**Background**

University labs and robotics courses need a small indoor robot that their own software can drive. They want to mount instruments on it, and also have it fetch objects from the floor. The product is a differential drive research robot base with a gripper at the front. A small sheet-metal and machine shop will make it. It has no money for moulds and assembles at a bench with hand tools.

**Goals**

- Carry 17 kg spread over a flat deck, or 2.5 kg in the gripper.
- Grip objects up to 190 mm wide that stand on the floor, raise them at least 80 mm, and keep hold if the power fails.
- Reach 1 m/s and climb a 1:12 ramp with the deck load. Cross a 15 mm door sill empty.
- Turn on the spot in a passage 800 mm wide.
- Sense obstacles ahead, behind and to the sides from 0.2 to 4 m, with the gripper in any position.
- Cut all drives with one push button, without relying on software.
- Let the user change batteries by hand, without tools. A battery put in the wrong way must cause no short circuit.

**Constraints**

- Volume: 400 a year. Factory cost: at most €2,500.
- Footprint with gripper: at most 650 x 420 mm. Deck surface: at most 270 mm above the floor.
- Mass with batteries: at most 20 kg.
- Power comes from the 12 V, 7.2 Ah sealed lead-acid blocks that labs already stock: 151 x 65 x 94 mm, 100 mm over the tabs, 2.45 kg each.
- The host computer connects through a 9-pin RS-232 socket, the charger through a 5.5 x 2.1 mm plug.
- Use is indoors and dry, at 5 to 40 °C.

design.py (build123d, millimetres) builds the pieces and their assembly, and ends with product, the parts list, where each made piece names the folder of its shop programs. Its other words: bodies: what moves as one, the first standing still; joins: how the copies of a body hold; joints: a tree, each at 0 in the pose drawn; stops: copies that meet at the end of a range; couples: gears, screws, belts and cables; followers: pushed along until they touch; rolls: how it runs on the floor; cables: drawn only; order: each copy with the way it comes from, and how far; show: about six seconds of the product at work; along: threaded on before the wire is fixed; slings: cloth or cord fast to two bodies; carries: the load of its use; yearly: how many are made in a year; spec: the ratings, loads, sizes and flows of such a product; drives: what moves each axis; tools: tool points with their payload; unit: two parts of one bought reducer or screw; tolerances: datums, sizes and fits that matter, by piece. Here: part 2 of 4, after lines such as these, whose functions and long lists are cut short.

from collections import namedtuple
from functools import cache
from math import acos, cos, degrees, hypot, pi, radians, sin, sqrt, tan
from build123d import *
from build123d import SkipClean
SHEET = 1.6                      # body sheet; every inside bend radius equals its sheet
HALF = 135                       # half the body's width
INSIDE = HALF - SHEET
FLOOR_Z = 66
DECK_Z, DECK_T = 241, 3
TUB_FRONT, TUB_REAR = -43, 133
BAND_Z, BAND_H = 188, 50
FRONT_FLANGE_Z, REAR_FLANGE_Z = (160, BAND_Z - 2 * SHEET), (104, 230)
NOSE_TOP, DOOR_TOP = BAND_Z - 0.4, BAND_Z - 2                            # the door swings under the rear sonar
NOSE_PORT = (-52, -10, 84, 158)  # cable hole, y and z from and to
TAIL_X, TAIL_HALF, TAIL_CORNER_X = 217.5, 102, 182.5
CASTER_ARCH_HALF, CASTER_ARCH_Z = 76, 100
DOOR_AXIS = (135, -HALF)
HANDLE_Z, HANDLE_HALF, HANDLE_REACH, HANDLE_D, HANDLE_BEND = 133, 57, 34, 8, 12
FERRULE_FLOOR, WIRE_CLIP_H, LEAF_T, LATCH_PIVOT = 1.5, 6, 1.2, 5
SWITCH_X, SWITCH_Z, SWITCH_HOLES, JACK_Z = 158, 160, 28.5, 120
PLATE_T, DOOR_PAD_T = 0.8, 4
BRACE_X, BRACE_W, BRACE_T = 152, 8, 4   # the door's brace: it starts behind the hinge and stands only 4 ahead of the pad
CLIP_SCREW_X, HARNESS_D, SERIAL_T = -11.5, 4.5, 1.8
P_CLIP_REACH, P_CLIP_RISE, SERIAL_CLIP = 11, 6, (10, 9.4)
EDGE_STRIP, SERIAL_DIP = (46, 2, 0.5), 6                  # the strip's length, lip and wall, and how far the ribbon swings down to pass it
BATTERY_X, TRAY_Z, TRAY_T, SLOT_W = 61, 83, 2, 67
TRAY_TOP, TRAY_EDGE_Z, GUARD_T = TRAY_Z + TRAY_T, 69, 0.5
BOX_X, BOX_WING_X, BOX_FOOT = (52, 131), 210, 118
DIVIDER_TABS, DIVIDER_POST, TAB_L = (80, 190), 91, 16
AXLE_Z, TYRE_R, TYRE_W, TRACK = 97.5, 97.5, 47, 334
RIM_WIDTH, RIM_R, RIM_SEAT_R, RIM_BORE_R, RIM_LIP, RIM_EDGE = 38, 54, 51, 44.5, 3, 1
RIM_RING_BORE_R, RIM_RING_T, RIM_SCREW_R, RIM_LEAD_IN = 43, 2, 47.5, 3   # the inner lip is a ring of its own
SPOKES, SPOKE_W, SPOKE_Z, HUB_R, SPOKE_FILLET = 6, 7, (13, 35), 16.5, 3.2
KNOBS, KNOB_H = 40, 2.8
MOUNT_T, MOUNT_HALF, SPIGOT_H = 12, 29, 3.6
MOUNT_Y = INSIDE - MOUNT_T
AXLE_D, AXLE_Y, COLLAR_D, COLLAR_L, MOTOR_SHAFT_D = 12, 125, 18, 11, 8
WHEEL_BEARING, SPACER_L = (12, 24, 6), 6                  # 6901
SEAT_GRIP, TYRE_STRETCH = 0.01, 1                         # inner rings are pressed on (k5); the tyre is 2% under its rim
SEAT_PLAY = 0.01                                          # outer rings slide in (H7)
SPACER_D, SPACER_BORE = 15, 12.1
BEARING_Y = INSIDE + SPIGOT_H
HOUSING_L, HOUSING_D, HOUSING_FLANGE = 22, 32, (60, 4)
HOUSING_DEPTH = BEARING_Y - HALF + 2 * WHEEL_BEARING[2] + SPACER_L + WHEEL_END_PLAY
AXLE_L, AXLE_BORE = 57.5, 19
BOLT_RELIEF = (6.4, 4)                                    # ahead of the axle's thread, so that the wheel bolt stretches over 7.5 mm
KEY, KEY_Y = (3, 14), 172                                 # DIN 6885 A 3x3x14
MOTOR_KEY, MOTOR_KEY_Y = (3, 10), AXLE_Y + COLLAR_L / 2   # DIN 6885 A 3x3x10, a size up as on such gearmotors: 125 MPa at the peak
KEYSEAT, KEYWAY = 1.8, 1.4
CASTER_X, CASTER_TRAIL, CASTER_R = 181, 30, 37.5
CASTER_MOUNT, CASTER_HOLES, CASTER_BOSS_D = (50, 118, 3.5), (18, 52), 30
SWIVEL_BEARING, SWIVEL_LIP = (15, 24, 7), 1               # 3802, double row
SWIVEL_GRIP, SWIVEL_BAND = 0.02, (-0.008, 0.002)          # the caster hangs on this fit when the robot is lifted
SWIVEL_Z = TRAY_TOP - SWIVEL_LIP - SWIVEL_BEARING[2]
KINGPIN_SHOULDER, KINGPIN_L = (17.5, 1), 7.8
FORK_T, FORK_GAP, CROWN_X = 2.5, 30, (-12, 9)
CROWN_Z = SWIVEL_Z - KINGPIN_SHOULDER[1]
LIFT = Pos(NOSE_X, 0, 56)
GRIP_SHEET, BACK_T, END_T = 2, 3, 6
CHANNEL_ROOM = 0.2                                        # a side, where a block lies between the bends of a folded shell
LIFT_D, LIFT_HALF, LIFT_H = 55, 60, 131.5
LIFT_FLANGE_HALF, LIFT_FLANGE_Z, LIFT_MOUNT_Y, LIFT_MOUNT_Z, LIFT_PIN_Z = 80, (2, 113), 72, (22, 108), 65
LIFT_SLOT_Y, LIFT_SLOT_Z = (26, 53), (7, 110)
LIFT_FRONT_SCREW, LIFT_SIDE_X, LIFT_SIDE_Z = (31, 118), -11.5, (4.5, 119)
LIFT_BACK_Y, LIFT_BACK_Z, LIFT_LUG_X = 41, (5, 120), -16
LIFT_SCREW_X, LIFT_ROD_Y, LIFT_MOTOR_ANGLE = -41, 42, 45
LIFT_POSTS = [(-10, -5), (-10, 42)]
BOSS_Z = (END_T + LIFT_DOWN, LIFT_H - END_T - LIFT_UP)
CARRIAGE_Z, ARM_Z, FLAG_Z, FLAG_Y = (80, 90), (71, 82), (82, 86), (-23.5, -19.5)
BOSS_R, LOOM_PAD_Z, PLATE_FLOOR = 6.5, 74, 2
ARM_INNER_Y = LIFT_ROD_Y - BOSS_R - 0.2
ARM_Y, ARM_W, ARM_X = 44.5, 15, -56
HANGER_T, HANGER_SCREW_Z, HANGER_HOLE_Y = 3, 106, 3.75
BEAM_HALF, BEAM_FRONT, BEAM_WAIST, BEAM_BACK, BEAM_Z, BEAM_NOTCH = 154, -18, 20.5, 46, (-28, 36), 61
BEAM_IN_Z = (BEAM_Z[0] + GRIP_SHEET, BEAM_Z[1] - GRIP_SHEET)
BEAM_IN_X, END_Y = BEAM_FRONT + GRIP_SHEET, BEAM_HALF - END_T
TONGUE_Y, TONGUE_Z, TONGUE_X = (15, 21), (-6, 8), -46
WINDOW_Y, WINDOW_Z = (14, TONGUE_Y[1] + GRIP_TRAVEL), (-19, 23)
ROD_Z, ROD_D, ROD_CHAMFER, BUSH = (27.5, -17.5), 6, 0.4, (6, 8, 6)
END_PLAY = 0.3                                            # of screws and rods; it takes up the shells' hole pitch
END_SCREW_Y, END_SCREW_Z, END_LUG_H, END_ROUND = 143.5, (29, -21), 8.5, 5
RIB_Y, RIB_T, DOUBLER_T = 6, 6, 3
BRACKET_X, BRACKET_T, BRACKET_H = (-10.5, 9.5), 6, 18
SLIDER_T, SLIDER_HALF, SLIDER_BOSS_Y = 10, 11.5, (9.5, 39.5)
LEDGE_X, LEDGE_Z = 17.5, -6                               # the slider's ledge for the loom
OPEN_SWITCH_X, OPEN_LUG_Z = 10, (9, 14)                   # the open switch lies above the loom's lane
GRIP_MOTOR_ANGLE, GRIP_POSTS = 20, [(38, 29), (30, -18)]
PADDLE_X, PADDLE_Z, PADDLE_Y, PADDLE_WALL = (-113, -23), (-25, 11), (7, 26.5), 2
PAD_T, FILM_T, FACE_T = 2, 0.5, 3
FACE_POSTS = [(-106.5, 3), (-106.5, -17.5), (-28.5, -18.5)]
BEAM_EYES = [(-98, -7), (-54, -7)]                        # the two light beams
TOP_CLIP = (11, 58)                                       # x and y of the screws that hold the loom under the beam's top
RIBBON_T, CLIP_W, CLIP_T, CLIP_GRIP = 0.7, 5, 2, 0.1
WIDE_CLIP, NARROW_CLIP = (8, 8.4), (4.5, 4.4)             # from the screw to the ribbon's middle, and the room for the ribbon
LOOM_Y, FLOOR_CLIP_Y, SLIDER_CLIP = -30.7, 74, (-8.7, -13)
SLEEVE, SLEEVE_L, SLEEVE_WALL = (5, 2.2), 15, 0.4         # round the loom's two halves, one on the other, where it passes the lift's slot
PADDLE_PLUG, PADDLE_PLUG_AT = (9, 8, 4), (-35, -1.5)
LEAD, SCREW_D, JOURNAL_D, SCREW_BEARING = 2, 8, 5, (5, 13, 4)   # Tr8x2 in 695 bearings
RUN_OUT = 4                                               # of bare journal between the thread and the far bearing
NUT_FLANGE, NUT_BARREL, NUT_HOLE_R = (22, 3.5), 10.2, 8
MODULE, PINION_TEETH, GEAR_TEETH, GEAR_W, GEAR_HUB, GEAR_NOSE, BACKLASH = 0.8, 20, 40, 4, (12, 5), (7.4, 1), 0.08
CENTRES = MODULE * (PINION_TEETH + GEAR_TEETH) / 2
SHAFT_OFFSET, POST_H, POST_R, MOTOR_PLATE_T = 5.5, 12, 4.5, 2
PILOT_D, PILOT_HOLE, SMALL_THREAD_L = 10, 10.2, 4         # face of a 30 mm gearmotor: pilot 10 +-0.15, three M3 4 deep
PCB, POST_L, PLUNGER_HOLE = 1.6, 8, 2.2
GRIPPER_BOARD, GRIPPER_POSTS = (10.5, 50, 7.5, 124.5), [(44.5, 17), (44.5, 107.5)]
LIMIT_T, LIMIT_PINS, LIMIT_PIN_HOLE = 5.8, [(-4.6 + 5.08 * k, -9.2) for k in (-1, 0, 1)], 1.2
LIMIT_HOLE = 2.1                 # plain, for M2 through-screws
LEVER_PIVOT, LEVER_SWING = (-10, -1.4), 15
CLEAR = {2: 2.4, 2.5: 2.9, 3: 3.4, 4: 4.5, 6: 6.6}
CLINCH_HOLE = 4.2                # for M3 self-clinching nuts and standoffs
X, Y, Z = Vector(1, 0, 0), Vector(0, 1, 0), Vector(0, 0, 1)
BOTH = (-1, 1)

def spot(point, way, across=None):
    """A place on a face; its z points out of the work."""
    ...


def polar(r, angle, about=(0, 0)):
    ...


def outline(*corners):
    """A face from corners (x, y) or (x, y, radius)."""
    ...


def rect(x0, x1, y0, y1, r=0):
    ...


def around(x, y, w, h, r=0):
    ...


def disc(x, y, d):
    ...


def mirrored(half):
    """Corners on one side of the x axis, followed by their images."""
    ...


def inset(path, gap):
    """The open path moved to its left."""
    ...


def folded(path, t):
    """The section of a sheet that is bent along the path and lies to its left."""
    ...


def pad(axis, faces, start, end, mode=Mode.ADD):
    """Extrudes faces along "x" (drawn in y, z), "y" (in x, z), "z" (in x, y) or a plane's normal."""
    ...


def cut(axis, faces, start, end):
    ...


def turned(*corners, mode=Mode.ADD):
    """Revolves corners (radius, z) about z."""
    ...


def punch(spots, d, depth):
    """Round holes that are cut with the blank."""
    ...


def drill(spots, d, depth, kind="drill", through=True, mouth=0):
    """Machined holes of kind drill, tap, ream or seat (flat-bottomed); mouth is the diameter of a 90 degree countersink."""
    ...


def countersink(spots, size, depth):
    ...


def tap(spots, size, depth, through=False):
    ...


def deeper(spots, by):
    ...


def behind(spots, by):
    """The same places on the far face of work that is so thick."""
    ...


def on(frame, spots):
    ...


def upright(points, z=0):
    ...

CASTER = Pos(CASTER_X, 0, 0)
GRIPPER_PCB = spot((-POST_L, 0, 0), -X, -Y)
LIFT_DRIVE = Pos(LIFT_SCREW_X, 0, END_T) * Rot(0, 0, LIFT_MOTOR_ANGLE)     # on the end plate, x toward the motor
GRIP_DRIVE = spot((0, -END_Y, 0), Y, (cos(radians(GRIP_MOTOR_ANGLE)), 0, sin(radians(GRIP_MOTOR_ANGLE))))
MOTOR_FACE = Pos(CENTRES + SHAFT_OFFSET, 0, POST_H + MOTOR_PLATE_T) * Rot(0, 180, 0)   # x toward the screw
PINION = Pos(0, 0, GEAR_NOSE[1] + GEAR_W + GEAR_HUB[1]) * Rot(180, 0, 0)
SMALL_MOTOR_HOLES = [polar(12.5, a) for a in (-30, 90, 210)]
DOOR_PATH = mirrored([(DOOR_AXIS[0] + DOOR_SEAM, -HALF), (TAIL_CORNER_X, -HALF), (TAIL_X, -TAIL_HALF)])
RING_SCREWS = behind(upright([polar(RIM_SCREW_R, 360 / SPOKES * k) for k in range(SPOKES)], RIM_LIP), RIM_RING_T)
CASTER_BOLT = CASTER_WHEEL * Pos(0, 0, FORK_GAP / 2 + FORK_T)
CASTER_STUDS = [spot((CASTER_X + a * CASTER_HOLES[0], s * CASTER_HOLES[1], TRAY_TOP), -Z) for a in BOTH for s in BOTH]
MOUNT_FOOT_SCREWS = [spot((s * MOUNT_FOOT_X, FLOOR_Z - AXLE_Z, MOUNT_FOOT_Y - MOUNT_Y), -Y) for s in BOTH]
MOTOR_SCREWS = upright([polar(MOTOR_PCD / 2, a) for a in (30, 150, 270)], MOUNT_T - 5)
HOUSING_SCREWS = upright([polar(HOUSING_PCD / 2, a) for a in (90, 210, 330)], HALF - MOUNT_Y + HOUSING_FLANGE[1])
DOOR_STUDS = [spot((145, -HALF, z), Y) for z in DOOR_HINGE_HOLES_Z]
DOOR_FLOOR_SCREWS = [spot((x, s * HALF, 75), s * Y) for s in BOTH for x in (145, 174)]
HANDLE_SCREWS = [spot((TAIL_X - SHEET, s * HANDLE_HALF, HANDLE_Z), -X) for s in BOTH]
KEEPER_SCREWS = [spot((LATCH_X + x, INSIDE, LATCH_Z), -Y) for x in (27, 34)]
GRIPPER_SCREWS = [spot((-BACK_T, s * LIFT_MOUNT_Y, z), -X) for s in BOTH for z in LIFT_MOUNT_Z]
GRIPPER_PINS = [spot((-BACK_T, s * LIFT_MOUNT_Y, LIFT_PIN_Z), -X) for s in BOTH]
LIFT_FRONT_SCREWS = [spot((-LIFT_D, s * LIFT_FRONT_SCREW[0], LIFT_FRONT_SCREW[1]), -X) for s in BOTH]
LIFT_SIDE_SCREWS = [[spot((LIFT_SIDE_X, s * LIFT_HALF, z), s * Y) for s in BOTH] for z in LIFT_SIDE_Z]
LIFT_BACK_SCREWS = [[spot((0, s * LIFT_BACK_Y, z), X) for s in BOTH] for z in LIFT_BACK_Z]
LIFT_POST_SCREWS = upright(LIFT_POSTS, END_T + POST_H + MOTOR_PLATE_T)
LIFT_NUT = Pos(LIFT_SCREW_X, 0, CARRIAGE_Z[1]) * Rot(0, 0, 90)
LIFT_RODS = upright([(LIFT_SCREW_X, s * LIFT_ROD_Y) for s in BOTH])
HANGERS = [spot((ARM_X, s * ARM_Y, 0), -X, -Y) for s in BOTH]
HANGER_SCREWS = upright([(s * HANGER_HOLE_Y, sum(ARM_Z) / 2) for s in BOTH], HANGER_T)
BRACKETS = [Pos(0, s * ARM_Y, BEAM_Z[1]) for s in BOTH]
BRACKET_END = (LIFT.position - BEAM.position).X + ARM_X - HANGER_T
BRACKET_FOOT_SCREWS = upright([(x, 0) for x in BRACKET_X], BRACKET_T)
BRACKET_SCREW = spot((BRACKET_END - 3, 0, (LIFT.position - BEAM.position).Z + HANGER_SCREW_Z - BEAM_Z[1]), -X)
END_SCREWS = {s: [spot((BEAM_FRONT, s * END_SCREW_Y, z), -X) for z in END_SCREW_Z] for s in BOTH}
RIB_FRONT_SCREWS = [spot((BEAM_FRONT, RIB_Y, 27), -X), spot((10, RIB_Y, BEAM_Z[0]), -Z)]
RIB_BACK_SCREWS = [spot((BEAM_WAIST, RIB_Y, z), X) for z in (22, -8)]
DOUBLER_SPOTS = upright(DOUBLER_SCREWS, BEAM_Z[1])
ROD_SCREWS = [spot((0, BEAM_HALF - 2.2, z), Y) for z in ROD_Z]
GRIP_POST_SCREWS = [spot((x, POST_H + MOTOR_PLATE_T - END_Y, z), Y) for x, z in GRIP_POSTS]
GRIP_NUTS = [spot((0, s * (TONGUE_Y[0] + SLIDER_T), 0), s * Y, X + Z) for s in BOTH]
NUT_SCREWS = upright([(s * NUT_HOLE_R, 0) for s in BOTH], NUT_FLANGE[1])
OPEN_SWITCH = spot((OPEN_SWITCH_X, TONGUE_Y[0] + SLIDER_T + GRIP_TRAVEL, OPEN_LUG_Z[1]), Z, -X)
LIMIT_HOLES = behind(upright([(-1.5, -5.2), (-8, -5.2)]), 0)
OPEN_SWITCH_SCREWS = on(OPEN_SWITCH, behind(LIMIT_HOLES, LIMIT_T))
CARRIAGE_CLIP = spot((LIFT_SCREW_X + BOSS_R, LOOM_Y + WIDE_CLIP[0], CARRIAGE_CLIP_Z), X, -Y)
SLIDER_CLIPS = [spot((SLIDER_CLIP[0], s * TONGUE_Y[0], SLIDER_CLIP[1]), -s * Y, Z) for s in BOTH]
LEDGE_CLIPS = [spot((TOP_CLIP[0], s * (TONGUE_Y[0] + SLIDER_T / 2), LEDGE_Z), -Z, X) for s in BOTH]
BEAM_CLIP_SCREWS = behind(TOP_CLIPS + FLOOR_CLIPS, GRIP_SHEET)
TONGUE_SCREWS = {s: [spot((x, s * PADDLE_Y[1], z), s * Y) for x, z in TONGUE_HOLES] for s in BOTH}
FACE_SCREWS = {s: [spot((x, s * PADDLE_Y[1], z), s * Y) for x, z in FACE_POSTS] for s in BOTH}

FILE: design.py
def make_divider():
    height, post = BAND_Z - TRAY_TOP, DIVIDER_POST
    with BuildPart() as divider:
        pad("z", outline((BATTERY_X + 5, 0), (BOX_WING_X - 4, 0), (BOX_WING_X - 4, 12, 3), (BOX_WING_X - 20, 22, 8), (post + 12, 22, 10),
                         (post + 12, height - 0.1), (post - 12, height - 0.1), (post - 12, 22, 6), (BATTERY_X + 5, 22, 3)), 0, SHEET)
        pad("z", [around(x, 0, TAB_L, 2 * SHEET) for x in DIVIDER_TABS] + [around(post, height, TAB_L, 2 * SHEET)], 0, SHEET)
    return divider.part


def make_door():
    with BuildPart() as door:
        pad("z", folded(DOOR_PATH, SHEET), FLOOR_Z, DOOR_TOP)
        cut("x", rect(-CASTER_ARCH_HALF, CASTER_ARCH_HALF, FLOOR_Z - 5, CASTER_ARCH_Z, 2), TAIL_X - SHEET, TAIL_X)
        cut("y", rect(TUB_REAR, DOOR_AXIS[0] + 2.5, REAR_FLANGE_Z[0], BAND_Z), -HALF, -INSIDE)   # room for the knuckle
        cut("y", switch_holes(), -HALF, -INSIDE)
        punch(DOOR_FLOOR_SCREWS + KEEPER_SCREWS, CLEAR[3], SHEET)
        punch(HANDLE_SCREWS, CLEAR[4], SHEET)
        punch(behind(DOOR_STUDS, 0), 3, SHEET)
    return door.part


def make_door_brace():
    """Welded in along the door's top edge, so that the door is a stiff stop for the batteries.
    It is narrow and thick: the pad meets the case of a battery put in backward while the tabs are still clear of it."""
    def edge(gap, radius):
        first, *corners, last = inset(DOOR_PATH, gap)
        return [(BRACE_X, first[1]), *[(*p, radius) for p in corners], (BRACE_X, last[1])]
    with BuildPart() as brace:
        pad("z", outline(*edge(SHEET + 0.1, SHEET), *edge(SHEET + BRACE_W, 10)[::-1]), DOOR_TOP - BRACE_T, DOOR_TOP)
    return brace.part


def switch_holes():
    screws = [disc(SWITCH_X, SWITCH_Z + s * SWITCH_HOLES / 2, CLEAR[3]) for s in BOTH]
    return [around(SWITCH_X, SWITCH_Z, 6.6, 14, 0.5), disc(SWITCH_X, JACK_Z, 8.3), *screws]


def make_switch_plate():
    with BuildPart() as plate:
        pad("z", rect(DOOR_AXIS[0] + 3, TAIL_CORNER_X - 1.5, 81, DOOR_TOP - 0.5, 1.5), 0, PLATE_T)
        cut("z", switch_holes(), 0, PLATE_T)
    return plate.part


def door_floor(side):
    """Closes a lower corner of the door beside the caster."""
    start, end, wall = DOOR_AXIS[0] + 4, TAIL_CORNER_X - 2.5, side * INSIDE
    with BuildPart() as floor:
        path = [(side * (INSIDE - 8), FLOOR_Z), (wall, FLOOR_Z), (wall, 81)]
        pad("x", folded(path[::side], SHEET), start, end)
        corners = [(start, INSIDE - 8), (start, CASTER_ARCH_HALF, 3), (TAIL_X - 2.2, CASTER_ARCH_HALF, 1), (TAIL_X - 2.2, TAIL_HALF - 1, 1), (end + 7, INSIDE - 6, 1), (end, INSIDE - 6), (end, INSIDE - 8)]
        pad("z", outline(*[(c[0], side * c[1], *c[2:]) for c in corners]), FLOOR_Z, FLOOR_Z + SHEET)
        punch(deeper([s for s in DOOR_FLOOR_SCREWS if s.position.Y * side > 0], SHEET), CLINCH_HOLE, SHEET)
    return floor.part


def make_right_door_floor():
    return door_floor(1)


def make_left_door_floor():
    return mirror(door_floor(1), Plane.XZ)


def make_door_pad():             # solid rubber: the batteries' rear stop, which holds them on their contacts
    with BuildPart() as strip:
        pad("z", around(0, 0, 190, 24, 2), 0, DOOR_PAD_T)
    return strip.part


def make_handle():
    with BuildPart() as handle:
        with BuildLine():
            FilletPolyline((0, -HANDLE_HALF), (HANDLE_REACH, -HANDLE_HALF), (HANDLE_REACH, HANDLE_HALF), (0, HANDLE_HALF), radius=HANDLE_BEND)
        with BuildSketch(Plane.YZ), Locations((-HANDLE_HALF, 0)):
            Circle(HANDLE_D / 2)
        sweep()
        tap([spot((0, s * HANDLE_HALF, 0), -X) for s in BOTH], 4, 10)
    return handle.part


FERRULE_OUTSIDE = [(7, 0), (7, 3.5), (5.5, 5)]
FERRULE_INSIDE = [(4.1, 5), (4.1, FERRULE_FLOOR), (CLEAR[4] / 2, FERRULE_FLOOR), (CLEAR[4] / 2, 0)]


def make_ferrule():
    with BuildPart() as ferrule:
        turned(*FERRULE_OUTSIDE, *FERRULE_INSIDE)
    return ferrule.part


# ================================================================ wheel drive, z outward along the axle
def make_motor_mount():
    foot = FLOOR_Z + SHEET - AXLE_Z
    with BuildPart() as mount:
        pad("z", outline((-MOUNT_HALF, foot, 2), (MOUNT_HALF, foot, 2), (MOUNT_HALF, MOUNT_HALF, 22), (-MOUNT_HALF, MOUNT_HALF, 22)), 0, MOUNT_T)
        cut("z", rect(-40, 40, foot, foot + 2), MOUNT_T - 2, MOUNT_T)          # clears the chassis' bend
        pad("z", disc(0, 0, WHEEL_BEARING[1] - 0.04), MOUNT_T, MOUNT_T + SPIGOT_H)   # pilots the bearing housing
        drill([Pos(0, 0, MOUNT_T + SPIGOT_H)], 20, MOUNT_T + SPIGOT_H - 3, "seat", False, 20.6)
        drill([Pos(0, 0, 3)], 14, 3, "seat", mouth=14.6)                       # pilots the gearhead
        drill(deeper(MOTOR_SCREWS, -5), 8, 5, "seat", False)
        drill(MOTOR_SCREWS, CLEAR[4], MOUNT_T - 5)
        tap(deeper(HOUSING_SCREWS, HOUSING_FLANGE[1] + SHEET), 4, MOUNT_T, True)
        tap(deeper(MOUNT_FOOT_SCREWS, SHEET), 4, 10)
    return mount.part


def housing_profile():
    """The outside from the flange's face to the nose, and the bore back again."""
    (flange, t), seat, r = HOUSING_FLANGE, (WHEEL_BEARING[1] + SEAT_PLAY) / 2, HOUSING_D / 2
    return ([(flange / 2 - 0.4, 0), (flange / 2, 0.4), (flange / 2, t - 0.4), (flange / 2 - 0.4, t), (r, t), (r, HOUSING_L - 0.5), (r - 0.5, HOUSING_L)],
            [(10, HOUSING_L), (10, HOUSING_DEPTH), (seat, HOUSING_DEPTH), (seat, 0.5), (seat + 0.5, 0)])


def make_bearing_housing():
    outside, inside = housing_profile()
    with BuildPart() as housing:
        turned(*outside, *inside)
        drill(deeper(HOUSING_SCREWS, HALF - MOUNT_Y), CLEAR[4], HOUSING_FLANGE[1])
    return housing.part


def axle_profile():
    """Collar, shoulder, bearing journal and wheel seat, from the motor's end."""
    r, collar, seat, shoulder = (AXLE_D + SEAT_GRIP) / 2, COLLAR_D / 2, AXLE_D / 2 - 0.015, BEARING_Y - AXLE_Y
    journal = shoulder + 2 * WHEEL_BEARING[2] + SPACER_L
    return [(collar - 0.5, 0), (collar, 0.5), (collar, COLLAR_L - 0.5), (collar - 0.5, COLLAR_L), (SPACER_D / 2, COLLAR_L), (SPACER_D / 2, shoulder), (r, shoulder),
            (r, journal), (seat, journal + 0.5), (seat, AXLE_L - 0.5), (seat - 0.5, AXLE_L)]


def make_axle():
    with BuildPart() as axle:
        turned((0, 0), *axle_profile(), (0, AXLE_L))
        drill([spot((0, 0, 0), -Z)], MOTOR_SHAFT_D, AXLE_BORE, "drill", False, MOTOR_SHAFT_D + 0.8)
        tap([Pos(0, 0, AXLE_L)], 6, 16)
        drill([Pos(0, 0, AXLE_L)], *BOLT_RELIEF, through=False)
        cut("x", around(0, KEY_Y - AXLE_Y, *KEY, KEY[0] / 2), AXLE_D / 2 - KEYSEAT, AXLE_D / 2)   # DIN 6885 keyseat
        cut("z", rect(0, MOTOR_SHAFT_D / 2 + KEYWAY, -MOTOR_KEY[0] / 2, MOTOR_KEY[0] / 2), 0, COLLAR_L)   # DIN 6885 keyway for the motor's key
    return axle.part


def make_bearing_spacer():
    with BuildPart() as spacer:
        turned((SPACER_D / 2, 0), (SPACER_D / 2, SPACER_L), (SPACER_BORE / 2, SPACER_L), (SPACER_BORE / 2, 0.3), (SPACER_BORE / 2 + 0.3, 0))
    return spacer.part


def spoke_window():
    with BuildSketch() as window:
        apex = SPOKE_W / 2 / sin(pi / SPOKES)
        add(outline((apex, 0), polar(60, -180 / SPOKES, (apex, 0)), polar(60, 180 / SPOKES, (apex, 0))))
        Circle(RIM_BORE_R - 0.5, mode=Mode.INTERSECT)
        Circle(HUB_R, mode=Mode.SUBTRACT)
        fillet(window.vertices(), SPOKE_FILLET)
    return window.sketch.face()


def make_wheel_centre():
    back, front = SPOKE_Z
    with BuildPart() as wheel:
        turned((RIM_BORE_R, RIM_LIP), (RIM_SEAT_R - TYRE_STRETCH, RIM_LIP), (RIM_SEAT_R, RIM_LIP + RIM_LEAD_IN), (RIM_SEAT_R, RIM_WIDTH - RIM_LIP),
               (RIM_R, RIM_WIDTH - RIM_LIP), (RIM_R, RIM_WIDTH, RIM_EDGE), (RIM_BORE_R, RIM_WIDTH), (RIM_BORE_R, front), (0, front), (0, back), (RIM_BORE_R, back))
        drill([spot((0, 0, back), -Z)], AXLE_D, front - back, "ream", mouth=AXLE_D + 1)
        cut("z", [spoke_window().rotate(Axis.Z, 360 / SPOKES * (k + 0.5)) for k in range(SPOKES)], back, front)
        cut("z", rect(0, AXLE_D / 2 + KEYWAY, -KEY[0] / 2, KEY[0] / 2), back, front)   # DIN 6885 keyway
        tap(deeper(RING_SCREWS, RIM_RING_T), 3, 7)
    return wheel.part


def make_rim_ring():             # screwed on behind the tyre
    with BuildPart() as lip:
        with BuildSketch(Plane.XY.offset(RIM_LIP - RIM_RING_T)):
            Circle(RIM_R)
            Circle(RIM_RING_BORE_R, mode=Mode.SUBTRACT)
        extrude(amount=RIM_RING_T)
        punch(RING_SCREWS, CLEAR[3], RIM_RING_T)
    return lip.part


def make_tyre():
    """Foam-filled 195 x 47 tyre with staggered diamond knobs, about its middle plane."""
    crown, shoulder, blend = 31, 15, 29
    top = TYRE_R - KNOB_H
    a = (top - crown, 0)
    b = polar(crown - shoulder, blend, a)
    bead, step = RIM_WIDTH / 2 - RIM_LIP, 360 / KNOBS
    with BuildPart() as tyre:
        with BuildSketch(Plane.XZ):
            with BuildLine():
                ThreePointArc((top, 0), polar(crown, blend / 2, a), polar(crown, blend, a))
                ThreePointArc(polar(crown, blend, a), polar(shoulder, 60, b), polar(shoulder, 90, b))
                TangentArc(polar(shoulder, 90, b), (RIM_R + 0.2, bead + 2), tangent=(-1, 0))
                Polyline((RIM_R + 0.2, bead + 2), (RIM_R + 0.2, bead), (RIM_SEAT_R - TYRE_STRETCH, bead), (RIM_SEAT_R - TYRE_STRETCH, 0))
                mirror(about=Plane.XZ)
            make_face()
        revolve(axis=Axis.Z, revolution_arc=step)                              # one pitch of the tread, then patterned
        knobs = []
        rows = [(a, crown, 0, 6, 6), (a, crown, 14, 6, 6), (a, crown, 28, 5.8, 5.8), (b, shoulder, 57, 5.2, 4.8), (b, shoulder, 76, 3, 2.4)]
        for row, (centre, radius, angle, length, width) in enumerate(rows):
            height = KNOB_H - 0.27 if row < 3 else (1.9, 0.7)[row - 3]
            for s in BOTH if row else (1,):
                r, z = polar(radius, s * angle, centre)
                seat = Plane((r, 0, z), x_dir=Y, z_dir=(cos(radians(angle)), 0, s * sin(radians(angle))))
                diamond = outline((length, 0), (0, width), (-length, 0), (0, -width)).moved(seat.offset(-2).location)
                knob = Solid.extrude(diamond, seat.z_dir * (height + 2))
                knobs += [knob.moved(Rot(0, 0, step * (k + row % 2 / 2) + 1)) for k in (-1, 0, 1)]
        add(knobs)
        pad("z", outline((0, 0), (110, 0), polar(110, step)), -TYRE_W, TYRE_W, Mode.INTERSECT)
    cut_faces = [f for f in tyre.faces().filter_by(GeomType.PLANE) if abs(f.normal_at().Z) < 1e-6 and abs(f.normal_at().dot(f.center())) < 1e-3]
    skin = [f for f in tyre.faces() if f not in cut_faces]
    return Solid(Shell([f.moved(Rot(0, 0, step * k)) for k in range(KNOBS) for f in skin])).fix()


def make_gearmotor():
    """51 mm spur gearhead, 40 mm motor and encoder."""
    with BuildPart() as motor:
        turned((4.1, 2.5), (6.7, 2.5), (6.98, 2.2), (6.98, 0), (25.5, 0, 1), (25.5, -33, 1), (20, -33), (20, -99, 1), (16, -99), (16, -114, 2), (0, -114), (0, -10), (4.1, -10))
        pad("z", around(0, 17, 16, 10), -112, -102)                            # encoder socket
        pad("z", [around(s * 8, 17.5, 3, 1) for s in BOTH], -102, -99)         # motor tags
        punch(deeper(MOTOR_SCREWS, MOUNT_T - 5), 4, 8)
    return motor.part


def motor_shaft(d, start, end):
    turned((0, start), (d / 2 - 0.01, start), (d / 2 - 0.01, end - 0.4), (d / 2 - 0.4, end), (0, end))


def make_gearmotor_shaft():
    with BuildPart() as shaft:
        motor_shaft(MOTOR_SHAFT_D, -10, 20)
        cut("x", around(0, MOTOR_KEY_Y - MOUNT_Y, *MOTOR_KEY, MOTOR_KEY[0] / 2), MOTOR_SHAFT_D / 2 - KEYSEAT, MOTOR_SHAFT_D / 2)
    return shaft.part


def parallel_key(size, shaft):
    with BuildPart() as key:
        pad("x", around(0, 0, *size, size[0] / 2), shaft / 2 - KEYSEAT, shaft / 2 - KEYSEAT + size[0])
    return key.part


def make_key():
    return parallel_key(KEY, AXLE_D)


def make_motor_key():
    return parallel_key(MOTOR_KEY, MOTOR_SHAFT_D)


def make_caster_mount():
    """Holds the swivel bearing partly within the tray's thickness, so that the tyre passes 4 under everything."""
    length, width, t = CASTER_MOUNT
    _, outside, depth = SWIVEL_BEARING
    with BuildPart() as mount:
        pad("z", around(0, 0, length, width, 6), TRAY_Z - t, TRAY_Z)
        pad("z", disc(0, 0, CASTER_BOSS_D), SWIVEL_Z, TRAY_TOP)
        drill([spot((0, 0, SWIVEL_Z), -Z)], outside - SWIVEL_GRIP, depth, "seat", False, outside + 0.6)   # the tight half of N7, as the housing is aluminium
        drill([spot((0, 0, SWIVEL_Z + depth), -Z)], outside - 3.5, SWIVEL_LIP, "seat")
        drill(on(CASTER.inverse(), deeper(CASTER_STUDS, -TRAY_T - t)), CLEAR[4], t)
    return mount.part


def kingpin_profile():
    """Shoulder and journal, from the fork upward."""
    (shoulder, t), r = KINGPIN_SHOULDER, (SWIVEL_BEARING[0] + SEAT_GRIP) / 2
    return [(shoulder / 2, 0), (shoulder / 2, t), (r, t), (r, KINGPIN_L - 0.5), (r - 0.5, KINGPIN_L)]


def make_kingpin():
    with BuildPart() as pin:
        turned((0, 0), *kingpin_profile(), (0, KINGPIN_L))
        tap([Pos(0, 0, KINGPIN_L)], 6, KINGPIN_L, True)
    return pin.part


def make_caster_fork():
    (front, rear), half, knee = CROWN_X, FORK_GAP / 2 + FORK_T, CROWN_Z - 2.6 * FORK_T
    leg = outline((front, knee), (front, knee - 1), (CASTER_TRAIL - 3, CASTER_R - 13, 10), (CASTER_TRAIL + 12, CASTER_R - 8.5, 10), (CASTER_TRAIL + 5, knee, 5))
    with BuildPart() as fork:
        pad("x", folded([(half, knee), (half, CROWN_Z), (-half, CROWN_Z), (-half, knee)], FORK_T), front, rear)
        for s in BOTH:
            pad("y", leg, s * FORK_GAP / 2, s * half)
        punch([Pos(0, 0, CROWN_Z)], CLEAR[6], FORK_T)
        punch([CASTER.inverse() * CASTER_BOLT], 6.2, 2 * half)
    return fork.part


def make_caster_hub():
    end = FORK_GAP / 2 - 0.3
    with BuildPart() as hub:
        turned((4.05, -end), (7, -end), (9, -12), (16, -11), (16, 11), (9, 12), (7, end), (4.05, end))
    return hub.part


def make_caster_tyre():
    with BuildPart() as tyre:
        turned((16, -11), (25, -9, 4), (29, -12, 2), (CASTER_R, -12, 7), (CASTER_R, 12, 7), (29, 12, 2), (25, 9, 4), (16, 11))
    return tyre.part


# ================================================================ lift
def lift_plan():
    """As wide as the shell's inside at the side screws, and narrower toward its bends."""
    half, front = LIFT_HALF - GRIP_SHEET, GRIP_SHEET - LIFT_D
    side = [(-BACK_T, half), (LIFT_LUG_X, half), (front, half - CHANNEL_ROOM, 2.5)]
    return outline(*side, *[(c[0], -c[1], *c[2:]) for c in side[::-1]])


def rear_lugs():
    inner, outer = LIFT_BACK_Y - 5, LIFT_HALF - GRIP_SHEET
    return [outline((-BACK_T, s * inner), (LIFT_LUG_X, s * inner, 3), (LIFT_LUG_X, s * outer), (-BACK_T, s * outer)) for s in BOTH]


def end_pocket(bays):
    """Lightens the lift's base or cap behind its bearing and rods; the bays reach back between lugs and posts."""
    front, rear, back, half, r = -32, -18, -6, 52, 4.5
    notches = [c for low, high in bays for c in ((rear, low, 2), (back, low, r), (back, high, r), (rear, high, 2))]
    return outline((front, half, r), (front, -half, r), (rear, -half, r), *notches, (rear, half, r))


def bearing_seat(at, play=SEAT_PLAY):
    """Blind seat for a 695 bearing, relieved under its inner ring."""
    drill([at], SCREW_BEARING[1] + play, SCREW_BEARING[2], "seat", False, SCREW_BEARING[1] + 0.6)
    drill(deeper([at], SCREW_BEARING[2]), 10, 0.6, "seat", False)


def make_lift_shell():
    with BuildPart() as shell:
        pad("z", folded(mirrored([(-BACK_T, LIFT_HALF), (-LIFT_D, LIFT_HALF)]), GRIP_SHEET), 0, LIFT_H)
        cut("x", [rect(s * LIFT_SLOT_Y[0], s * LIFT_SLOT_Y[1], *LIFT_SLOT_Z, 1) for s in BOTH], -LIFT_D, GRIP_SHEET - LIFT_D)
        countersink(LIFT_FRONT_SCREWS + LIFT_SIDE_SCREWS[0] + LIFT_SIDE_SCREWS[1], 2.5, GRIP_SHEET)
    return shell.part

def make_lift_back():
    (low, high), wide = LIFT_FLANGE_Z, LIFT_FLANGE_HALF
    with BuildPart() as back:
        side = [(LIFT_HALF, 0), (LIFT_HALF, low), (wide, low, 1), (wide, high, 1), (LIFT_HALF, high), (LIFT_HALF, LIFT_H)]
        pad("x", outline(*side, *[(-c[0], *c[1:]) for c in side[::-1]]), -BACK_T, 0)
        lift_z = LIFT.position.Z
        cut("x", [rect(*NOSE_PORT[:2], NOSE_PORT[2] - lift_z, NOSE_PORT[3] - lift_z, 4), rect(0, 50, 28, 102, 8)], -BACK_T, 0)
        cut("x", [rect(-32, 32, *z, 6) for z in ((7, 22), (108, 124))], -BACK_T, 0)   # to save weight
        punch(GRIPPER_SCREWS, CLEAR[3], BACK_T)
        punch(on(GRIPPER_PCB, upright(GRIPPER_POSTS, BACK_T - POST_L)), CLINCH_HOLE, BACK_T)
        drill(GRIPPER_PINS, 3, BACK_T, "ream")
        countersink(LIFT_BACK_SCREWS[0] + LIFT_BACK_SCREWS[1], 3, BACK_T)
    return back.part


def make_lift_base():
    with BuildPart() as base:
        pad("z", lift_plan(), 0, END_T)
        pad("z", rear_lugs(), END_T, 10)
        pad("z", [disc(x, y, 2 * POST_R) for x, y in LIFT_POSTS], END_T, END_T + POST_H)
        cut("z", end_pocket([(-32, -13), (3, 32)]), PLATE_FLOOR, END_T)
        bearing_seat(Pos(LIFT_SCREW_X, 0, END_T))
        drill(deeper(LIFT_RODS, -END_T), ROD_D, 4, "seat", False, ROD_D + 0.6)
        tap(deeper(LIFT_POST_SCREWS, MOTOR_PLATE_T), 3, 7)
        tap(deeper(LIFT_SIDE_SCREWS[0], GRIP_SHEET), 2.5, 7)
        tap(deeper(LIFT_BACK_SCREWS[0], BACK_T), 3, 6)
    return base.part


def make_lift_cap():
    under, lugs, front = LIFT_H - END_T, LIFT_FRONT_SCREW[1] - 3.5, GRIP_SHEET - LIFT_D
    with BuildPart() as cap:
        pad("z", lift_plan(), under, LIFT_H)
        pad("z", rear_lugs() + [around(front + 2.25, s * LIFT_FRONT_SCREW[0], 4.5, 8) for s in BOTH], lugs, under)
        cut("z", end_pocket([(-32, 32)]), under, LIFT_H - PLATE_FLOOR)
        bearing_seat(spot((LIFT_SCREW_X, 0, under), -Z), -SEAT_GRIP)           # this one hangs, so it is pressed in (N7)
        drill(behind(LIFT_RODS, -under), ROD_D, 4, "seat", False, ROD_D + 0.6)
        tap(deeper(LIFT_FRONT_SCREWS, GRIP_SHEET), 2.5, 4.5, True)
        tap(deeper(LIFT_SIDE_SCREWS[1], GRIP_SHEET), 2.5, 7)
        tap(deeper(LIFT_BACK_SCREWS[1], BACK_T), 3, 6)
    return cap.part


def make_carriage():
    x, y, r, blend = LIFT_SCREW_X, LIFT_ROD_Y, BOSS_R, 3.2
    front, rear, waist, flag = x - r, x + r, x + 4.8, -POST_L - PCB - 2.5
    near, far, inner = ARM_INNER_Y, ARM_Y + ARM_W / 2, LOOM_Y + WIDE_CLIP[0] + 4
    end = [(rear, y + r, r), (front, y + r, r), (front, 14, 10), (x - 8, 6, 10)]
    right = [(x + 8, 6, 8), (waist, 14, 8), (waist, 30, 20), (rear, 38, 20), *end]   # its waist clears the motor
    left = [(x + 8, 6, 8), (rear, 14, 8), *end]                                      # its flat back takes the loom
    arm = [(ARM_X, near), (rear, near, r), (rear, far, r), (ARM_X, far)]
    root = [(ARM_X, near), (front, near, blend), (front, 30), (x, 30), (x, far), (ARM_X, far)]
    with BuildPart() as carriage:
        pad("z", outline(*right, *[(c[0], -c[1], c[2]) for c in left[::-1]]), *CARRIAGE_Z)
        pad("z", outline((x, FLAG_Y[0] - 4), (rear, FLAG_Y[0] - 4), (rear, FLAG_Y[0], blend), (flag, FLAG_Y[0], 1), (flag, FLAG_Y[1], 1),
                         (rear, FLAG_Y[1], blend), (rear, FLAG_Y[1] + 4), (x, FLAG_Y[1] + 4)), *FLAG_Z)   # works the limit switches
        for corners, low in ((arm, ARM_Z[0]), (root, CARRIAGE_Z[0])):
            pad("z", [outline(*[(c[0], s * c[1], *c[2:]) for c in corners]) for s in BOTH], low, ARM_Z[1])
        # the loom is clipped to the back of this pad, and passes under it beside the left arm
        pad("z", outline((ARM_X, -y), (rear, -y), (rear, inner, 1), (front, inner, 1), (front, -near, blend), (ARM_X, -near)), LOOM_PAD_Z, CARRIAGE_Z[0])
        pad("z", [disc(x, s * y, 2 * r) for s in BOTH], *BOSS_Z)
        drill(deeper(LIFT_RODS, -BOSS_Z[1]), BUSH[1], BOSS_Z[1] - BOSS_Z[0], "ream", mouth=BUSH[1] + 0.6)
        drill([LIFT_NUT], NUT_BARREL + 0.1, SLIDER_T, mouth=NUT_BARREL + 0.7)
        tap(on(LIFT_NUT, deeper(NUT_SCREWS, NUT_FLANGE[1])), 3, SLIDER_T, True)
        tap([h * s for h in HANGERS for s in deeper(HANGER_SCREWS, HANGER_T)], 3, 6)
        tap([CARRIAGE_CLIP], 2.5, 5)
    return carriage.part


def make_hanger():
    with BuildPart() as hanger:
        pad("z", rect(-ARM_W / 2, ARM_W / 2, ARM_Z[0], HANGER_SCREW_Z + 4, 1), 0, HANGER_T)
        drill(HANGER_SCREWS, CLEAR[3], HANGER_T)
        tap([Pos(0, HANGER_SCREW_Z, HANGER_T)], 3, HANGER_T, True)
    return hanger.part


def make_bracket():
    with BuildPart() as bracket:
        pad("y", outline((BEAM_FRONT, 0), (BRACKET_END, 0), (BRACKET_END, BRACKET_H), (BRACKET_END - 3, BRACKET_H), (BRACKET_END - 3, BRACKET_T), (BEAM_FRONT, BRACKET_T)), -ARM_W / 2, ARM_W / 2)
        countersink(BRACKET_FOOT_SCREWS, 3, BRACKET_T)
        drill([BRACKET_SCREW], CLEAR[3], 3)
    return bracket.part


def motor_plate(drive, screws):
    """Holds a 30 mm gearmotor over its gear, in the drive's own frame."""
    posts = [(p.X, p.Y) for p in ((drive.inverse() * s).position for s in screws)]
    centre, top = CENTRES + SHAFT_OFFSET, POST_H + MOTOR_PLATE_T
    with BuildPart() as plate:
        with BuildSketch(Plane.XY.offset(POST_H)):
            add(disc(centre, 0, 31.4))
            for x, y in posts:
                with Locations(((x + centre) / 2, y / 2)):
                    SlotCenterToCenter(hypot(x - centre, y), 2 * POST_R, rotation=Vector(x - centre, y).get_signed_angle(X))
        extrude(amount=MOTOR_PLATE_T)
        punch(upright(posts, top) + behind(on(MOTOR_FACE, upright(SMALL_MOTOR_HOLES)), 0), 3.2, MOTOR_PLATE_T)
        drill([Pos(CENTRES, 0, top)], PILOT_HOLE, MOTOR_PLATE_T, "ream")       # pilot of the gearhead
    return plate.part


def make_lift_motor_plate():
    return motor_plate(LIFT_DRIVE, LIFT_POST_SCREWS)


def make_grip_motor_plate():
    return motor_plate(GRIP_DRIVE, GRIP_POST_SCREWS)


def gear_face(teeth):
    """Involute teeth of 20 degrees, one on the x axis."""
    pitch = MODULE * teeth / 2
    base, root, tip = pitch * cos(radians(20)), pitch - 1.25 * MODULE, pitch + MODULE
    involute = lambda r: tan(acos(min(base / r, 1))) - acos(min(base / r, 1))
    half = lambda r: degrees((pi * MODULE - 2 * BACKLASH) / (4 * pitch) + involute(pitch) - involute(r))
    edges = []
    for k in range(teeth):
        at = lambda r, s, k=k: polar(r, 360 * k / teeth + s * half(r))
        low = max(base, root)
        for s in BOTH:
            edges.append(Edge.make_three_point_arc(at(low, s), at(pitch, s), at(tip, s)))
            edges += [Edge.make_line(at(root, s), at(low, s))] if low > root else []
        edges += [Edge.make_line(at(tip, -1), at(tip, 1)), Edge.make_line(at(root, 1), at(root, -1, k + 1))]
    return Face(Wire(edges))


def gear(teeth, nose):
    """Hub first, then the teeth, then a nose that bears on a bearing's inner ring."""
    hub, length = GEAR_HUB
    with BuildPart() as wheel:
        pad("z", disc(0, 0, hub), 0, length)
        pad("z", gear_face(teeth), length, length + GEAR_W)
        if nose:
            pad("z", disc(0, 0, GEAR_NOSE[0]), length + GEAR_W, length + GEAR_W + nose)
        drill([spot((0, 0, 0), -Z)], JOURNAL_D, length + GEAR_W + nose, "ream", mouth=JOURNAL_D + 0.6)
        tap([spot((hub / 2, 0, length / 2), X)], 3, hub / 2 - 1.8, True)
    return wheel.part


def make_pinion():
    return gear(PINION_TEETH, GEAR_NOSE[1])


def make_motor_gear():           # light, as it hangs ahead of the axle; its greased flanks bear 200 MPa at the motor's peak
    return gear(GEAR_TEETH, 0)


def guide_rod(length, tapped):
    r = ROD_D / 2 - 0.01         # ground h6 stock
    with BuildPart() as rod:
        turned((0, 0), (r - ROD_CHAMFER, 0), (r, ROD_CHAMFER), (r, length - ROD_CHAMFER), (r - ROD_CHAMFER, length), (0, length))
        if tapped:
            tap([Pos(0, 0, length)], 3, 8)
    return rod.part


LIFT_ROD_L, GRIP_ROD_L = LIFT_H - 2 * (END_T - 4) - END_PLAY, 2 * END_Y + 4 + 2.5 - END_PLAY


def make_lift_rod():
    return guide_rod(LIFT_ROD_L, False)


def make_grip_rod():
    return guide_rod(GRIP_ROD_L, True)


def screw_ends(length, grip=0):
    """Journals of a lead screw that stands between end plates so far apart; the first has a flat for the pinion.
    Both are thinner than the nut's 6 mm bore right up to the thread, so a nut goes on from either end."""
    seat, r = PINION.position.Z, JOURNAL_D / 2
    turned((0, -4), (r - 0.3, -4), (r, -3.7), (r, 0), (r - 0.01, 0.2), (r - 0.01, seat), (0, seat))
    cut("z", rect(r - 0.5, r, -r, r), seat - GEAR_HUB[1], seat - 0.5)
    tight = r + grip / 2
    turned((0, length - RUN_OUT), (tight, length - RUN_OUT), (tight, length + 3.7), (r - 0.3, length + 4), (0, length + 4))


def make_screw_spacer():         # between the thread's end and the far bearing; it goes on after the nut
    return ring(JOURNAL_D + 0.1, GEAR_NOSE[0], RUN_OUT - END_PLAY)


def make_lift_screw():
    length, r = LIFT_H - 2 * END_T, SCREW_D / 2
    start, end = PINION.position.Z, length - RUN_OUT
    with BuildPart() as screw:
        screw_ends(length)
        turned((0, start), (r - 0.5, start), (r, start + 0.5), (r, end - 0.5), (r - 0.5, end), (0, end))
    return screw.part


def trapezoid_thread(turns, hand):
    """Tr8x2 from z = 0: one twisted pitch, repeated."""
    crest, root = SCREW_D / 2, 2.75
    flank = lambda a, b, r0, r1: Edge.make_spline([polar(r0 + (r1 - r0) * k / 4, a + (b - a) * k / 4) for k in range(5)])
    section = Face(Wire([Edge.make_three_point_arc(*[polar(crest, a) for a in (-65, 0, 65)]), flank(65, 125, crest, root),
                         Edge.make_three_point_arc(*[polar(root, a) for a in (125, 180, 235)]), flank(235, 295, root, crest)]))
    pitch = Solid.extrude_linear_with_rotation(section, (0, 0, 0), (0, 0, LEAD), 360 * hand)
    flanks = [f for f in pitch.faces() if f.bounding_box().size.Z > LEAD / 2]
    skin = [f.moved(Pos(0, 0, LEAD * k)) for k in range(turns) for f in flanks]
    return Solid(Shell([section, section.moved(Pos(0, 0, LEAD * turns)), *skin])).fix()


def make_grip_screw():
    start, middle = PINION.position.Z, 12
    with SkipClean(), BuildPart() as screw:
        screw_ends(2 * END_Y, SEAT_GRIP / 2)
        pad("z", disc(0, 0, 5.4), END_Y - middle, END_Y + middle)
        add(trapezoid_thread(round((END_Y - middle - start) / LEAD), -1).moved(Pos(0, 0, start)))
        add(trapezoid_thread(round((END_Y - middle - RUN_OUT) / LEAD), 1).moved(Pos(0, 0, END_Y + middle)))
    return screw.part


def make_lead_nut():
    with BuildPart() as nut:
        bore, (flange, t) = SCREW_D / 2 + 0.05, NUT_FLANGE
        turned((bore, -SLIDER_T), (NUT_BARREL / 2, -SLIDER_T), (NUT_BARREL / 2, 0), (flange / 2, 0), (flange / 2, t), (bore, t))
        punch(NUT_SCREWS, CLEAR[3], t)
    return nut.part


def make_small_motor():
    """30 mm spur gearmotor; x points to its offset shaft."""
    with BuildPart() as motor:
        turned((0, 0), (15, 0), (15, -23), (13.95, -23), (13.95, -61.6, 1), (5, -61.6), (5, -63.5), (0, -63.5))
        pad("z", disc(SHAFT_OFFSET, 0, PILOT_D), 0, 2.5)
        pad("z", [around(0, s * 7, 2.8, 0.5) for s in BOTH], -66, -61.6)
        cut("z", disc(SHAFT_OFFSET, 0, 5.06), -8, 2.5)
        punch(upright(SMALL_MOTOR_HOLES), 3, SMALL_THREAD_L)
    return motor.part


def make_small_motor_shaft():
    with BuildPart() as shaft:
        motor_shaft(JOURNAL_D, -8, 12.5)
        cut("z", rect(JOURNAL_D / 2 - 1, JOURNAL_D, -JOURNAL_D, JOURNAL_D), 3.5, 12.5)
    return shaft.part


# ================================================================ beam and paddles
def make_beam_shell():
    low, high = BEAM_Z
    with BuildPart() as shell:
        pad("y", folded([(BEAM_BACK, high), (BEAM_FRONT, high), (BEAM_FRONT, low), (BEAM_BACK, low)], GRIP_SHEET), -BEAM_HALF, BEAM_HALF)
        fillet(shell.edges().filter_by(Axis.Z).group_by(Axis.X)[-1], END_ROUND)
        cut("z", rect(BEAM_WAIST, 60, -BEAM_NOTCH, BEAM_NOTCH, GRIP_SHEET), low, high)
        cut("z", [rect(BRACKET_END - 0.3, 30, s * (ARM_Y - ARM_W / 2 - 0.5), s * (ARM_Y + ARM_W / 2 + 0.5)) for s in BOTH], BEAM_IN_Z[1], high)
        cut("x", [rect(s * WINDOW_Y[0], s * WINDOW_Y[1], *WINDOW_Z, 1) for s in BOTH], BEAM_FRONT, BEAM_IN_X)
        drill([b * s for b in BRACKETS for s in deeper(BRACKET_FOOT_SCREWS, BRACKET_T)], CLEAR[3], GRIP_SHEET)
        countersink(END_SCREWS[-1] + END_SCREWS[1] + RIB_FRONT_SCREWS + DOUBLER_SPOTS + BEAM_CLIP_SCREWS, 2.5, GRIP_SHEET)
    return shell.part


def make_beam_back():
    with BuildPart() as back:
        path = mirrored([(BEAM_BACK, 0.2 - END_Y), (BEAM_BACK, -BEAM_NOTCH), (BEAM_WAIST, -BEAM_NOTCH)])
        pad("z", folded(path, GRIP_SHEET), BEAM_IN_Z[0] + 0.1, BEAM_IN_Z[1] - 0.1)
        cut("x", [rect(s * LIFT_SLOT_Y[0], s * LIFT_SLOT_Y[1], 13, 40, 1) for s in BOTH], BEAM_WAIST - GRIP_SHEET, BEAM_WAIST)   # for hangers and leads
        countersink(RIB_BACK_SCREWS, 2.5, GRIP_SHEET)
    return back.part


def end_plate(side):
    """Plate and front lugs, common to both ends."""
    low, high, face = BEAM_IN_Z[0] + CHANNEL_ROOM, BEAM_IN_Z[1] - CHANNEL_ROOM, side * END_Y
    pad("y", outline((BEAM_IN_X, low, 2.5), (BEAM_BACK, low), (BEAM_BACK, high), (BEAM_IN_X, high, 2.5)), face, side * BEAM_HALF)
    lug = BEAM_IN_X + 9
    lugs = [outline((BEAM_IN_X, z, 2.5), (lug, z), (lug, z + k * 9, 2), (BEAM_IN_X, z + k * 9)) for z, k in ((low, 1), (high, -1))]
    pad("y", lugs, face, side * (END_Y - END_LUG_H))
    fillet(edges().filter_by(Axis.Z).group_by(Axis.X)[-1].sort_by(Axis.Y)[-1 if side > 0 else 0], END_ROUND)
    tap(deeper(END_SCREWS[side], GRIP_SHEET), 2.5, 9, True)


def make_left_end_plate():
    with BuildPart() as plate:
        end_plate(-1)
        pad("y", [disc(x, z, 2 * POST_R) for x, z in GRIP_POSTS], -END_Y, POST_H - END_Y)
        cut("y", outline((10, -22, 4), (23, -22, 4), (23, -11, 2), (42, -11, 4), (42, 22, 4), (31, 22, 2), (31, 30, 4), (10, 30, 4)), -END_Y, PLATE_FLOOR - BEAM_HALF)
        bearing_seat(spot((0, -END_Y, 0), Y))
        drill([spot((0, -END_Y, z), Y) for z in ROD_Z], ROD_D, 4, "seat", False, ROD_D + 0.6)
        tap(deeper(GRIP_POST_SCREWS, MOTOR_PLATE_T), 3, 7)
    return plate.part


def make_right_end_plate():
    with BuildPart() as plate:
        end_plate(1)
        # the open switch's lug, and a pocket round it
        (low, high), front, rear = OPEN_LUG_Z, OPEN_SWITCH_X - 1.5, OPEN_SWITCH_X + 11.5
        pad("y", rect(front, rear, low, high, 1), OPEN_SWITCH.position.Y + 2, END_Y)
        cut("y", outline((10, -22, 4), (40, -22, 4), (40, 30, 4), (10, 30, 4), (10, high + 3, 4), (rear + 3, high + 3, 3), (rear + 3, low - 3, 3), (10, low - 3, 4)),
            END_Y, BEAM_HALF - PLATE_FLOOR)
        tap(deeper(OPEN_SWITCH_SCREWS, LIMIT_T), 2, high - low, True)
        drill([spot((0, END_Y, 0), -Y)], SCREW_BEARING[1] + SEAT_PLAY, SCREW_BEARING[2], "seat", False, SCREW_BEARING[1] + 0.6)
        drill([spot((0, END_Y + SCREW_BEARING[2], 0), -Y)], 11.5, END_T - SCREW_BEARING[2], "seat")
        drill([spot((0, END_Y, z), -Y) for z in ROD_Z], ROD_D, 2.5, "seat", False, ROD_D + 0.6)
        drill(deeper(ROD_SCREWS, -2.2), 9, 2.2, "seat", False)
        drill(ROD_SCREWS, CLEAR[3], 1.3)
    return plate.part


def make_beam_rib():             # steadies both rods at mid-span
    low, high, back = BEAM_IN_Z[0], BEAM_IN_Z[1] - DOUBLER_T, BEAM_WAIST - GRIP_SHEET
    with BuildPart() as rib:
        pad("y", outline((BEAM_IN_X, low, 2.5), (back, low), (back, high), (BEAM_IN_X, high)), RIB_Y - RIB_T / 2, RIB_Y + RIB_T / 2)
        cut("y", [rect(-3.1, 3.1, ROD_Z[0] - 3.1, 40, 3.1), rect(-10, 7, -8, 18, 5)], 0, 20)
        cut("y", rect(TOP_CLIP[0] + 1, 30, high - 5, 40, 2), 0, 20)            # the loom's way to the right wing
        cut("y", rect(BEAM_IN_X, 0, high - 2 * CHANNEL_ROOM, high), 0, 20)     # the doubler bears only behind the rod, away from the bend
        drill([spot((0, RIB_Y + RIB_T / 2, ROD_Z[1]), Y)], ROD_D + 0.2, RIB_T)
        tap(deeper(RIB_FRONT_SCREWS + RIB_BACK_SCREWS, GRIP_SHEET), 2.5, 7)
    return rib.part


def make_doubler():              # takes the lift brackets' screws
    half, top = ARM_Y + ARM_W / 2, BEAM_IN_Z[1]
    with BuildPart() as doubler:
        pad("z", rect(BEAM_IN_X + GRIP_SHEET, BRACKET_END - 0.5, -half, half, 1.5), top - DOUBLER_T, top)
        cut("z", [rect(-6.5, 6.5, s * (SLIDER_BOSS_Y[0] - 1.5), s * 70, 2) for s in BOTH], top - DOUBLER_T, top)      # the sliders' way
        cut("z", [rect(TOP_CLIP[0] + 2, 30, s * (ARM_Y - 4), s * 70, 2) for s in BOTH], top - DOUBLER_T, top)    # the loom's way up to its clips
        tap([b * s for b in BRACKETS for s in deeper(BRACKET_FOOT_SCREWS, BRACKET_T + GRIP_SHEET)], 3, DOUBLER_T, True)
        tap(deeper(DOUBLER_SPOTS, GRIP_SHEET), 2.5, DOUBLER_T, True)
    return doubler.part


def slider(side):
    (top, bottom), inner, boss = ROD_Z, side * TONGUE_Y[0], 6
    with BuildPart() as part:
        # at the back, a ledge with the loom's clip under it, and a shoulder that works the open switch
        ledge = [(boss + 1.5, bottom - boss, 4), (boss - 1.5, LEDGE_Z, 3.2), (LEDGE_X, LEDGE_Z), (LEDGE_X, LEDGE_Z + 3, 1), (SLIDER_HALF, 4, 5)]
        shoulder = [(SLIDER_HALF, OPEN_LUG_Z[1] + 6, 2), (boss, 24, 3.2), (boss, top + boss, boss)]
        front = [*[(-x, z, r) for x, z, r in shoulder[::-1]], (-SLIDER_HALF, bottom - boss, 4)]
        pad("y", outline(*ledge, *shoulder, *front), inner, inner + side * SLIDER_T)
        low, high = TONGUE_Z
        pad("y", outline((TONGUE_X, low, 1), (-SLIDER_HALF, low, 3.2), (-SLIDER_HALF, low - 4), (0, low - 4), (0, high + 4), (-SLIDER_HALF, high + 4),
                         (-SLIDER_HALF, high, 3.2), (TONGUE_X, high, 1)), inner, side * TONGUE_Y[1])
        near, far = SLIDER_BOSS_Y
        pad("y", [disc(0, z, 2 * boss) for z in ROD_Z], side * near, side * far)
        drill([spot((0, side * far, z), side * Y) for z in ROD_Z], BUSH[1], far - near, "ream", mouth=BUSH[1] + 0.6)
        nut = GRIP_NUTS[side > 0]
        drill([nut], NUT_BARREL + 0.1, SLIDER_T, mouth=NUT_BARREL + 0.7)
        tap(on(nut, deeper(NUT_SCREWS, NUT_FLANGE[1])), 3, SLIDER_T, True)
        tap(deeper(TONGUE_SCREWS[side], PADDLE_Y[1] - TONGUE_Y[1]), 3, TONGUE_Y[1] - TONGUE_Y[0], True)
        tap([SLIDER_CLIPS[side > 0], LEDGE_CLIPS[side > 0]], 2.5, 5)
    return part.part


def make_left_slider():
    return slider(-1)


def make_right_slider():
    return slider(1)


def paddle(side):
    (tip, root), (low, high), w = PADDLE_X, PADDLE_Z, PADDLE_WALL
    inner, outer = (side * y for y in PADDLE_Y)
    with BuildPart() as part:
        pad("y", rect(tip, root, low, high, 0.5), inner, outer)
        # pocket for posts, lamps and leads; the tongue lies on the step beside it
        step = (TONGUE_X - 1, TONGUE_Z[0] - 6.5)
        cut("y", outline((tip + w, low + w, 3.2), (root - w, low + w, 3.2), (root - w, step[1], 0.5), (root + 9, step[1]), (root + 9, high - w), (tip + w, high - w, 3.2)), inner, side * TONGUE_Y[1])
        cut("y", outline((tip + w, low + w, 3.2), (root - w, low + w, 3.2), (root - w, step[1] - 1, 3.2), (step[0], step[1] - 1, 2), (step[0], high - w, 3.2), (tip + w, high - w, 3.2)), inner, outer - side * w)
        drill(TONGUE_SCREWS[side], CLEAR[3], PADDLE_Y[1] - TONGUE_Y[1])
        drill(FACE_SCREWS[side], CLEAR[3], w)
    return part.part


def make_left_paddle():
    return paddle(-1)


def make_right_paddle():
    return paddle(1)


def face_layer(t, margin, eye):
    pad("z", rect(PADDLE_X[0] + margin, PADDLE_X[1] - margin, PADDLE_Z[0] + 1 + margin, PADDLE_Z[1] - 1 - margin, 1.5), 0, t)
    punch(upright(BEAM_EYES, t), eye, t)


def make_paddle_face():
    with BuildPart() as face:
        face_layer(FACE_T, 1, 3.1)
        punch(upright(FACE_POSTS, FACE_T), CLINCH_HOLE, FACE_T)
    return face.part


def make_pad():
    with BuildPart() as rubber:
        face_layer(PAD_T, 1, 5)
    return rubber.part


def make_contact_film():
    with BuildPart() as film:
        face_layer(FILM_T, 1.5, 5)
    return film.part


def make_beam_eye():             # 3 mm case with a lens, its tip 1.5 under the pad's face
    with BuildPart() as eye:
        turned((0, -1), (1.9, -1), (1.9, 0), (1.5, 0), (1.5, FACE_T + 1, 1.45), (0, FACE_T + 1))
        pad("z", around(0, 0, 3, 0.5), -5, -1)
    return eye.part


def make_limit_switch():
    """Subminiature lever switch lying flat, its pins bent up. The stop is at the origin, 5.2 from its holes;
    it trips 7 +-0.8 from them, so 1 to 2.6 before the stop."""
    with BuildPart() as switch:
        pad("z", rect(-11, 1.8, -7.2, -0.7), 0, LIMIT_T)
        cut("z", [disc(*LEVER_PIVOT, 1.25), around(LEVER_PIVOT[0], -0.7, 1.2, 1.4)], 0.95, LIMIT_T - 0.95)   # the lever's pivot
        punch(LIMIT_HOLES, LIMIT_HOLE, LIMIT_T)
        pad("z", [rect(x - 0.45, x + 0.45, y - 0.2, -7.2) for x, y in LIMIT_PINS], 2.7, 3.1)
        pad("z", [around(x, y, 0.9, 0.4) for x, y in LIMIT_PINS], 3.1, LIMIT_T + PCB + 1)
    return switch.part


def make_limit_lever():          # the switch's own spring holds it out
    x, y = LEVER_PIVOT
    with BuildPart() as lever:
        pad("z", [disc(x, y, 1.15), outline((x - 0.2, y), (x + 0.2, y), (x + 0.2, -0.45), (1.5, 2.65), (1.5, 2.85), (x - 0.2, -0.35))], 1, LIMIT_T - 1)
    return lever.part


def ribbon_clip(reach, room, ribbon=RIBBON_T, width=CLIP_W, hole=2.7):
    start, end, gap, top = reach - room / 2, reach + room / 2, ribbon - CLIP_GRIP, CLIP_T + ribbon - RIBBON_T
    with BuildPart() as clip:
        pad("y", outline((-width / 2, 0), (start, 0), (start, gap), (end, gap), (end, top, 0.5), (-width / 2, top)), -width / 2, width / 2)
        punch([Pos(0, 0, top)], hole, top)
    return clip.part


def make_edge_strip():           # covers the cut edge of the deck's port, up to the bezel, where a pull would draw the harness onto it
    length, lip, t = EDGE_STRIP
    with BuildPart() as strip:
        pad("y", outline((0, 0), (-lip, 0), (-lip, -t), (t, -t, t), (t, DECK_T), (0, DECK_T)), -length / 2, length / 2)
    return strip.part


def make_serial_clamp():
    return ribbon_clip(*SERIAL_CLIP, SERIAL_T, 9, CLEAR[3])


def make_wide_ribbon_clip():
    return ribbon_clip(*WIDE_CLIP)


def make_narrow_ribbon_clip():
    return ribbon_clip(*NARROW_CLIP)


def make_loom_sleeve():          # holds the loom 4 off the edges of the lift's slot and the beam's back
    width, height = SLEEVE
    with BuildPart() as sleeve:
        pad("z", around(0, 0, width, height, SLEEVE_WALL + 0.1), 0, SLEEVE_L)
        cut("z", around(0, 0, width - 2 * SLEEVE_WALL, height - 2 * SLEEVE_WALL, 0.1), 0, SLEEVE_L)
    return sleeve.part


def make_paddle_plug():          # a keyed pair, wire to wire, pushed home
    length, width, height = PADDLE_PLUG
    with BuildPart() as plug:
        pad("z", around(0, 0, length, width, 0.5), 0, height - 0.8)
        pad("z", around(0, 0, length - 3, 3), height - 0.8, height)
    return plug.part
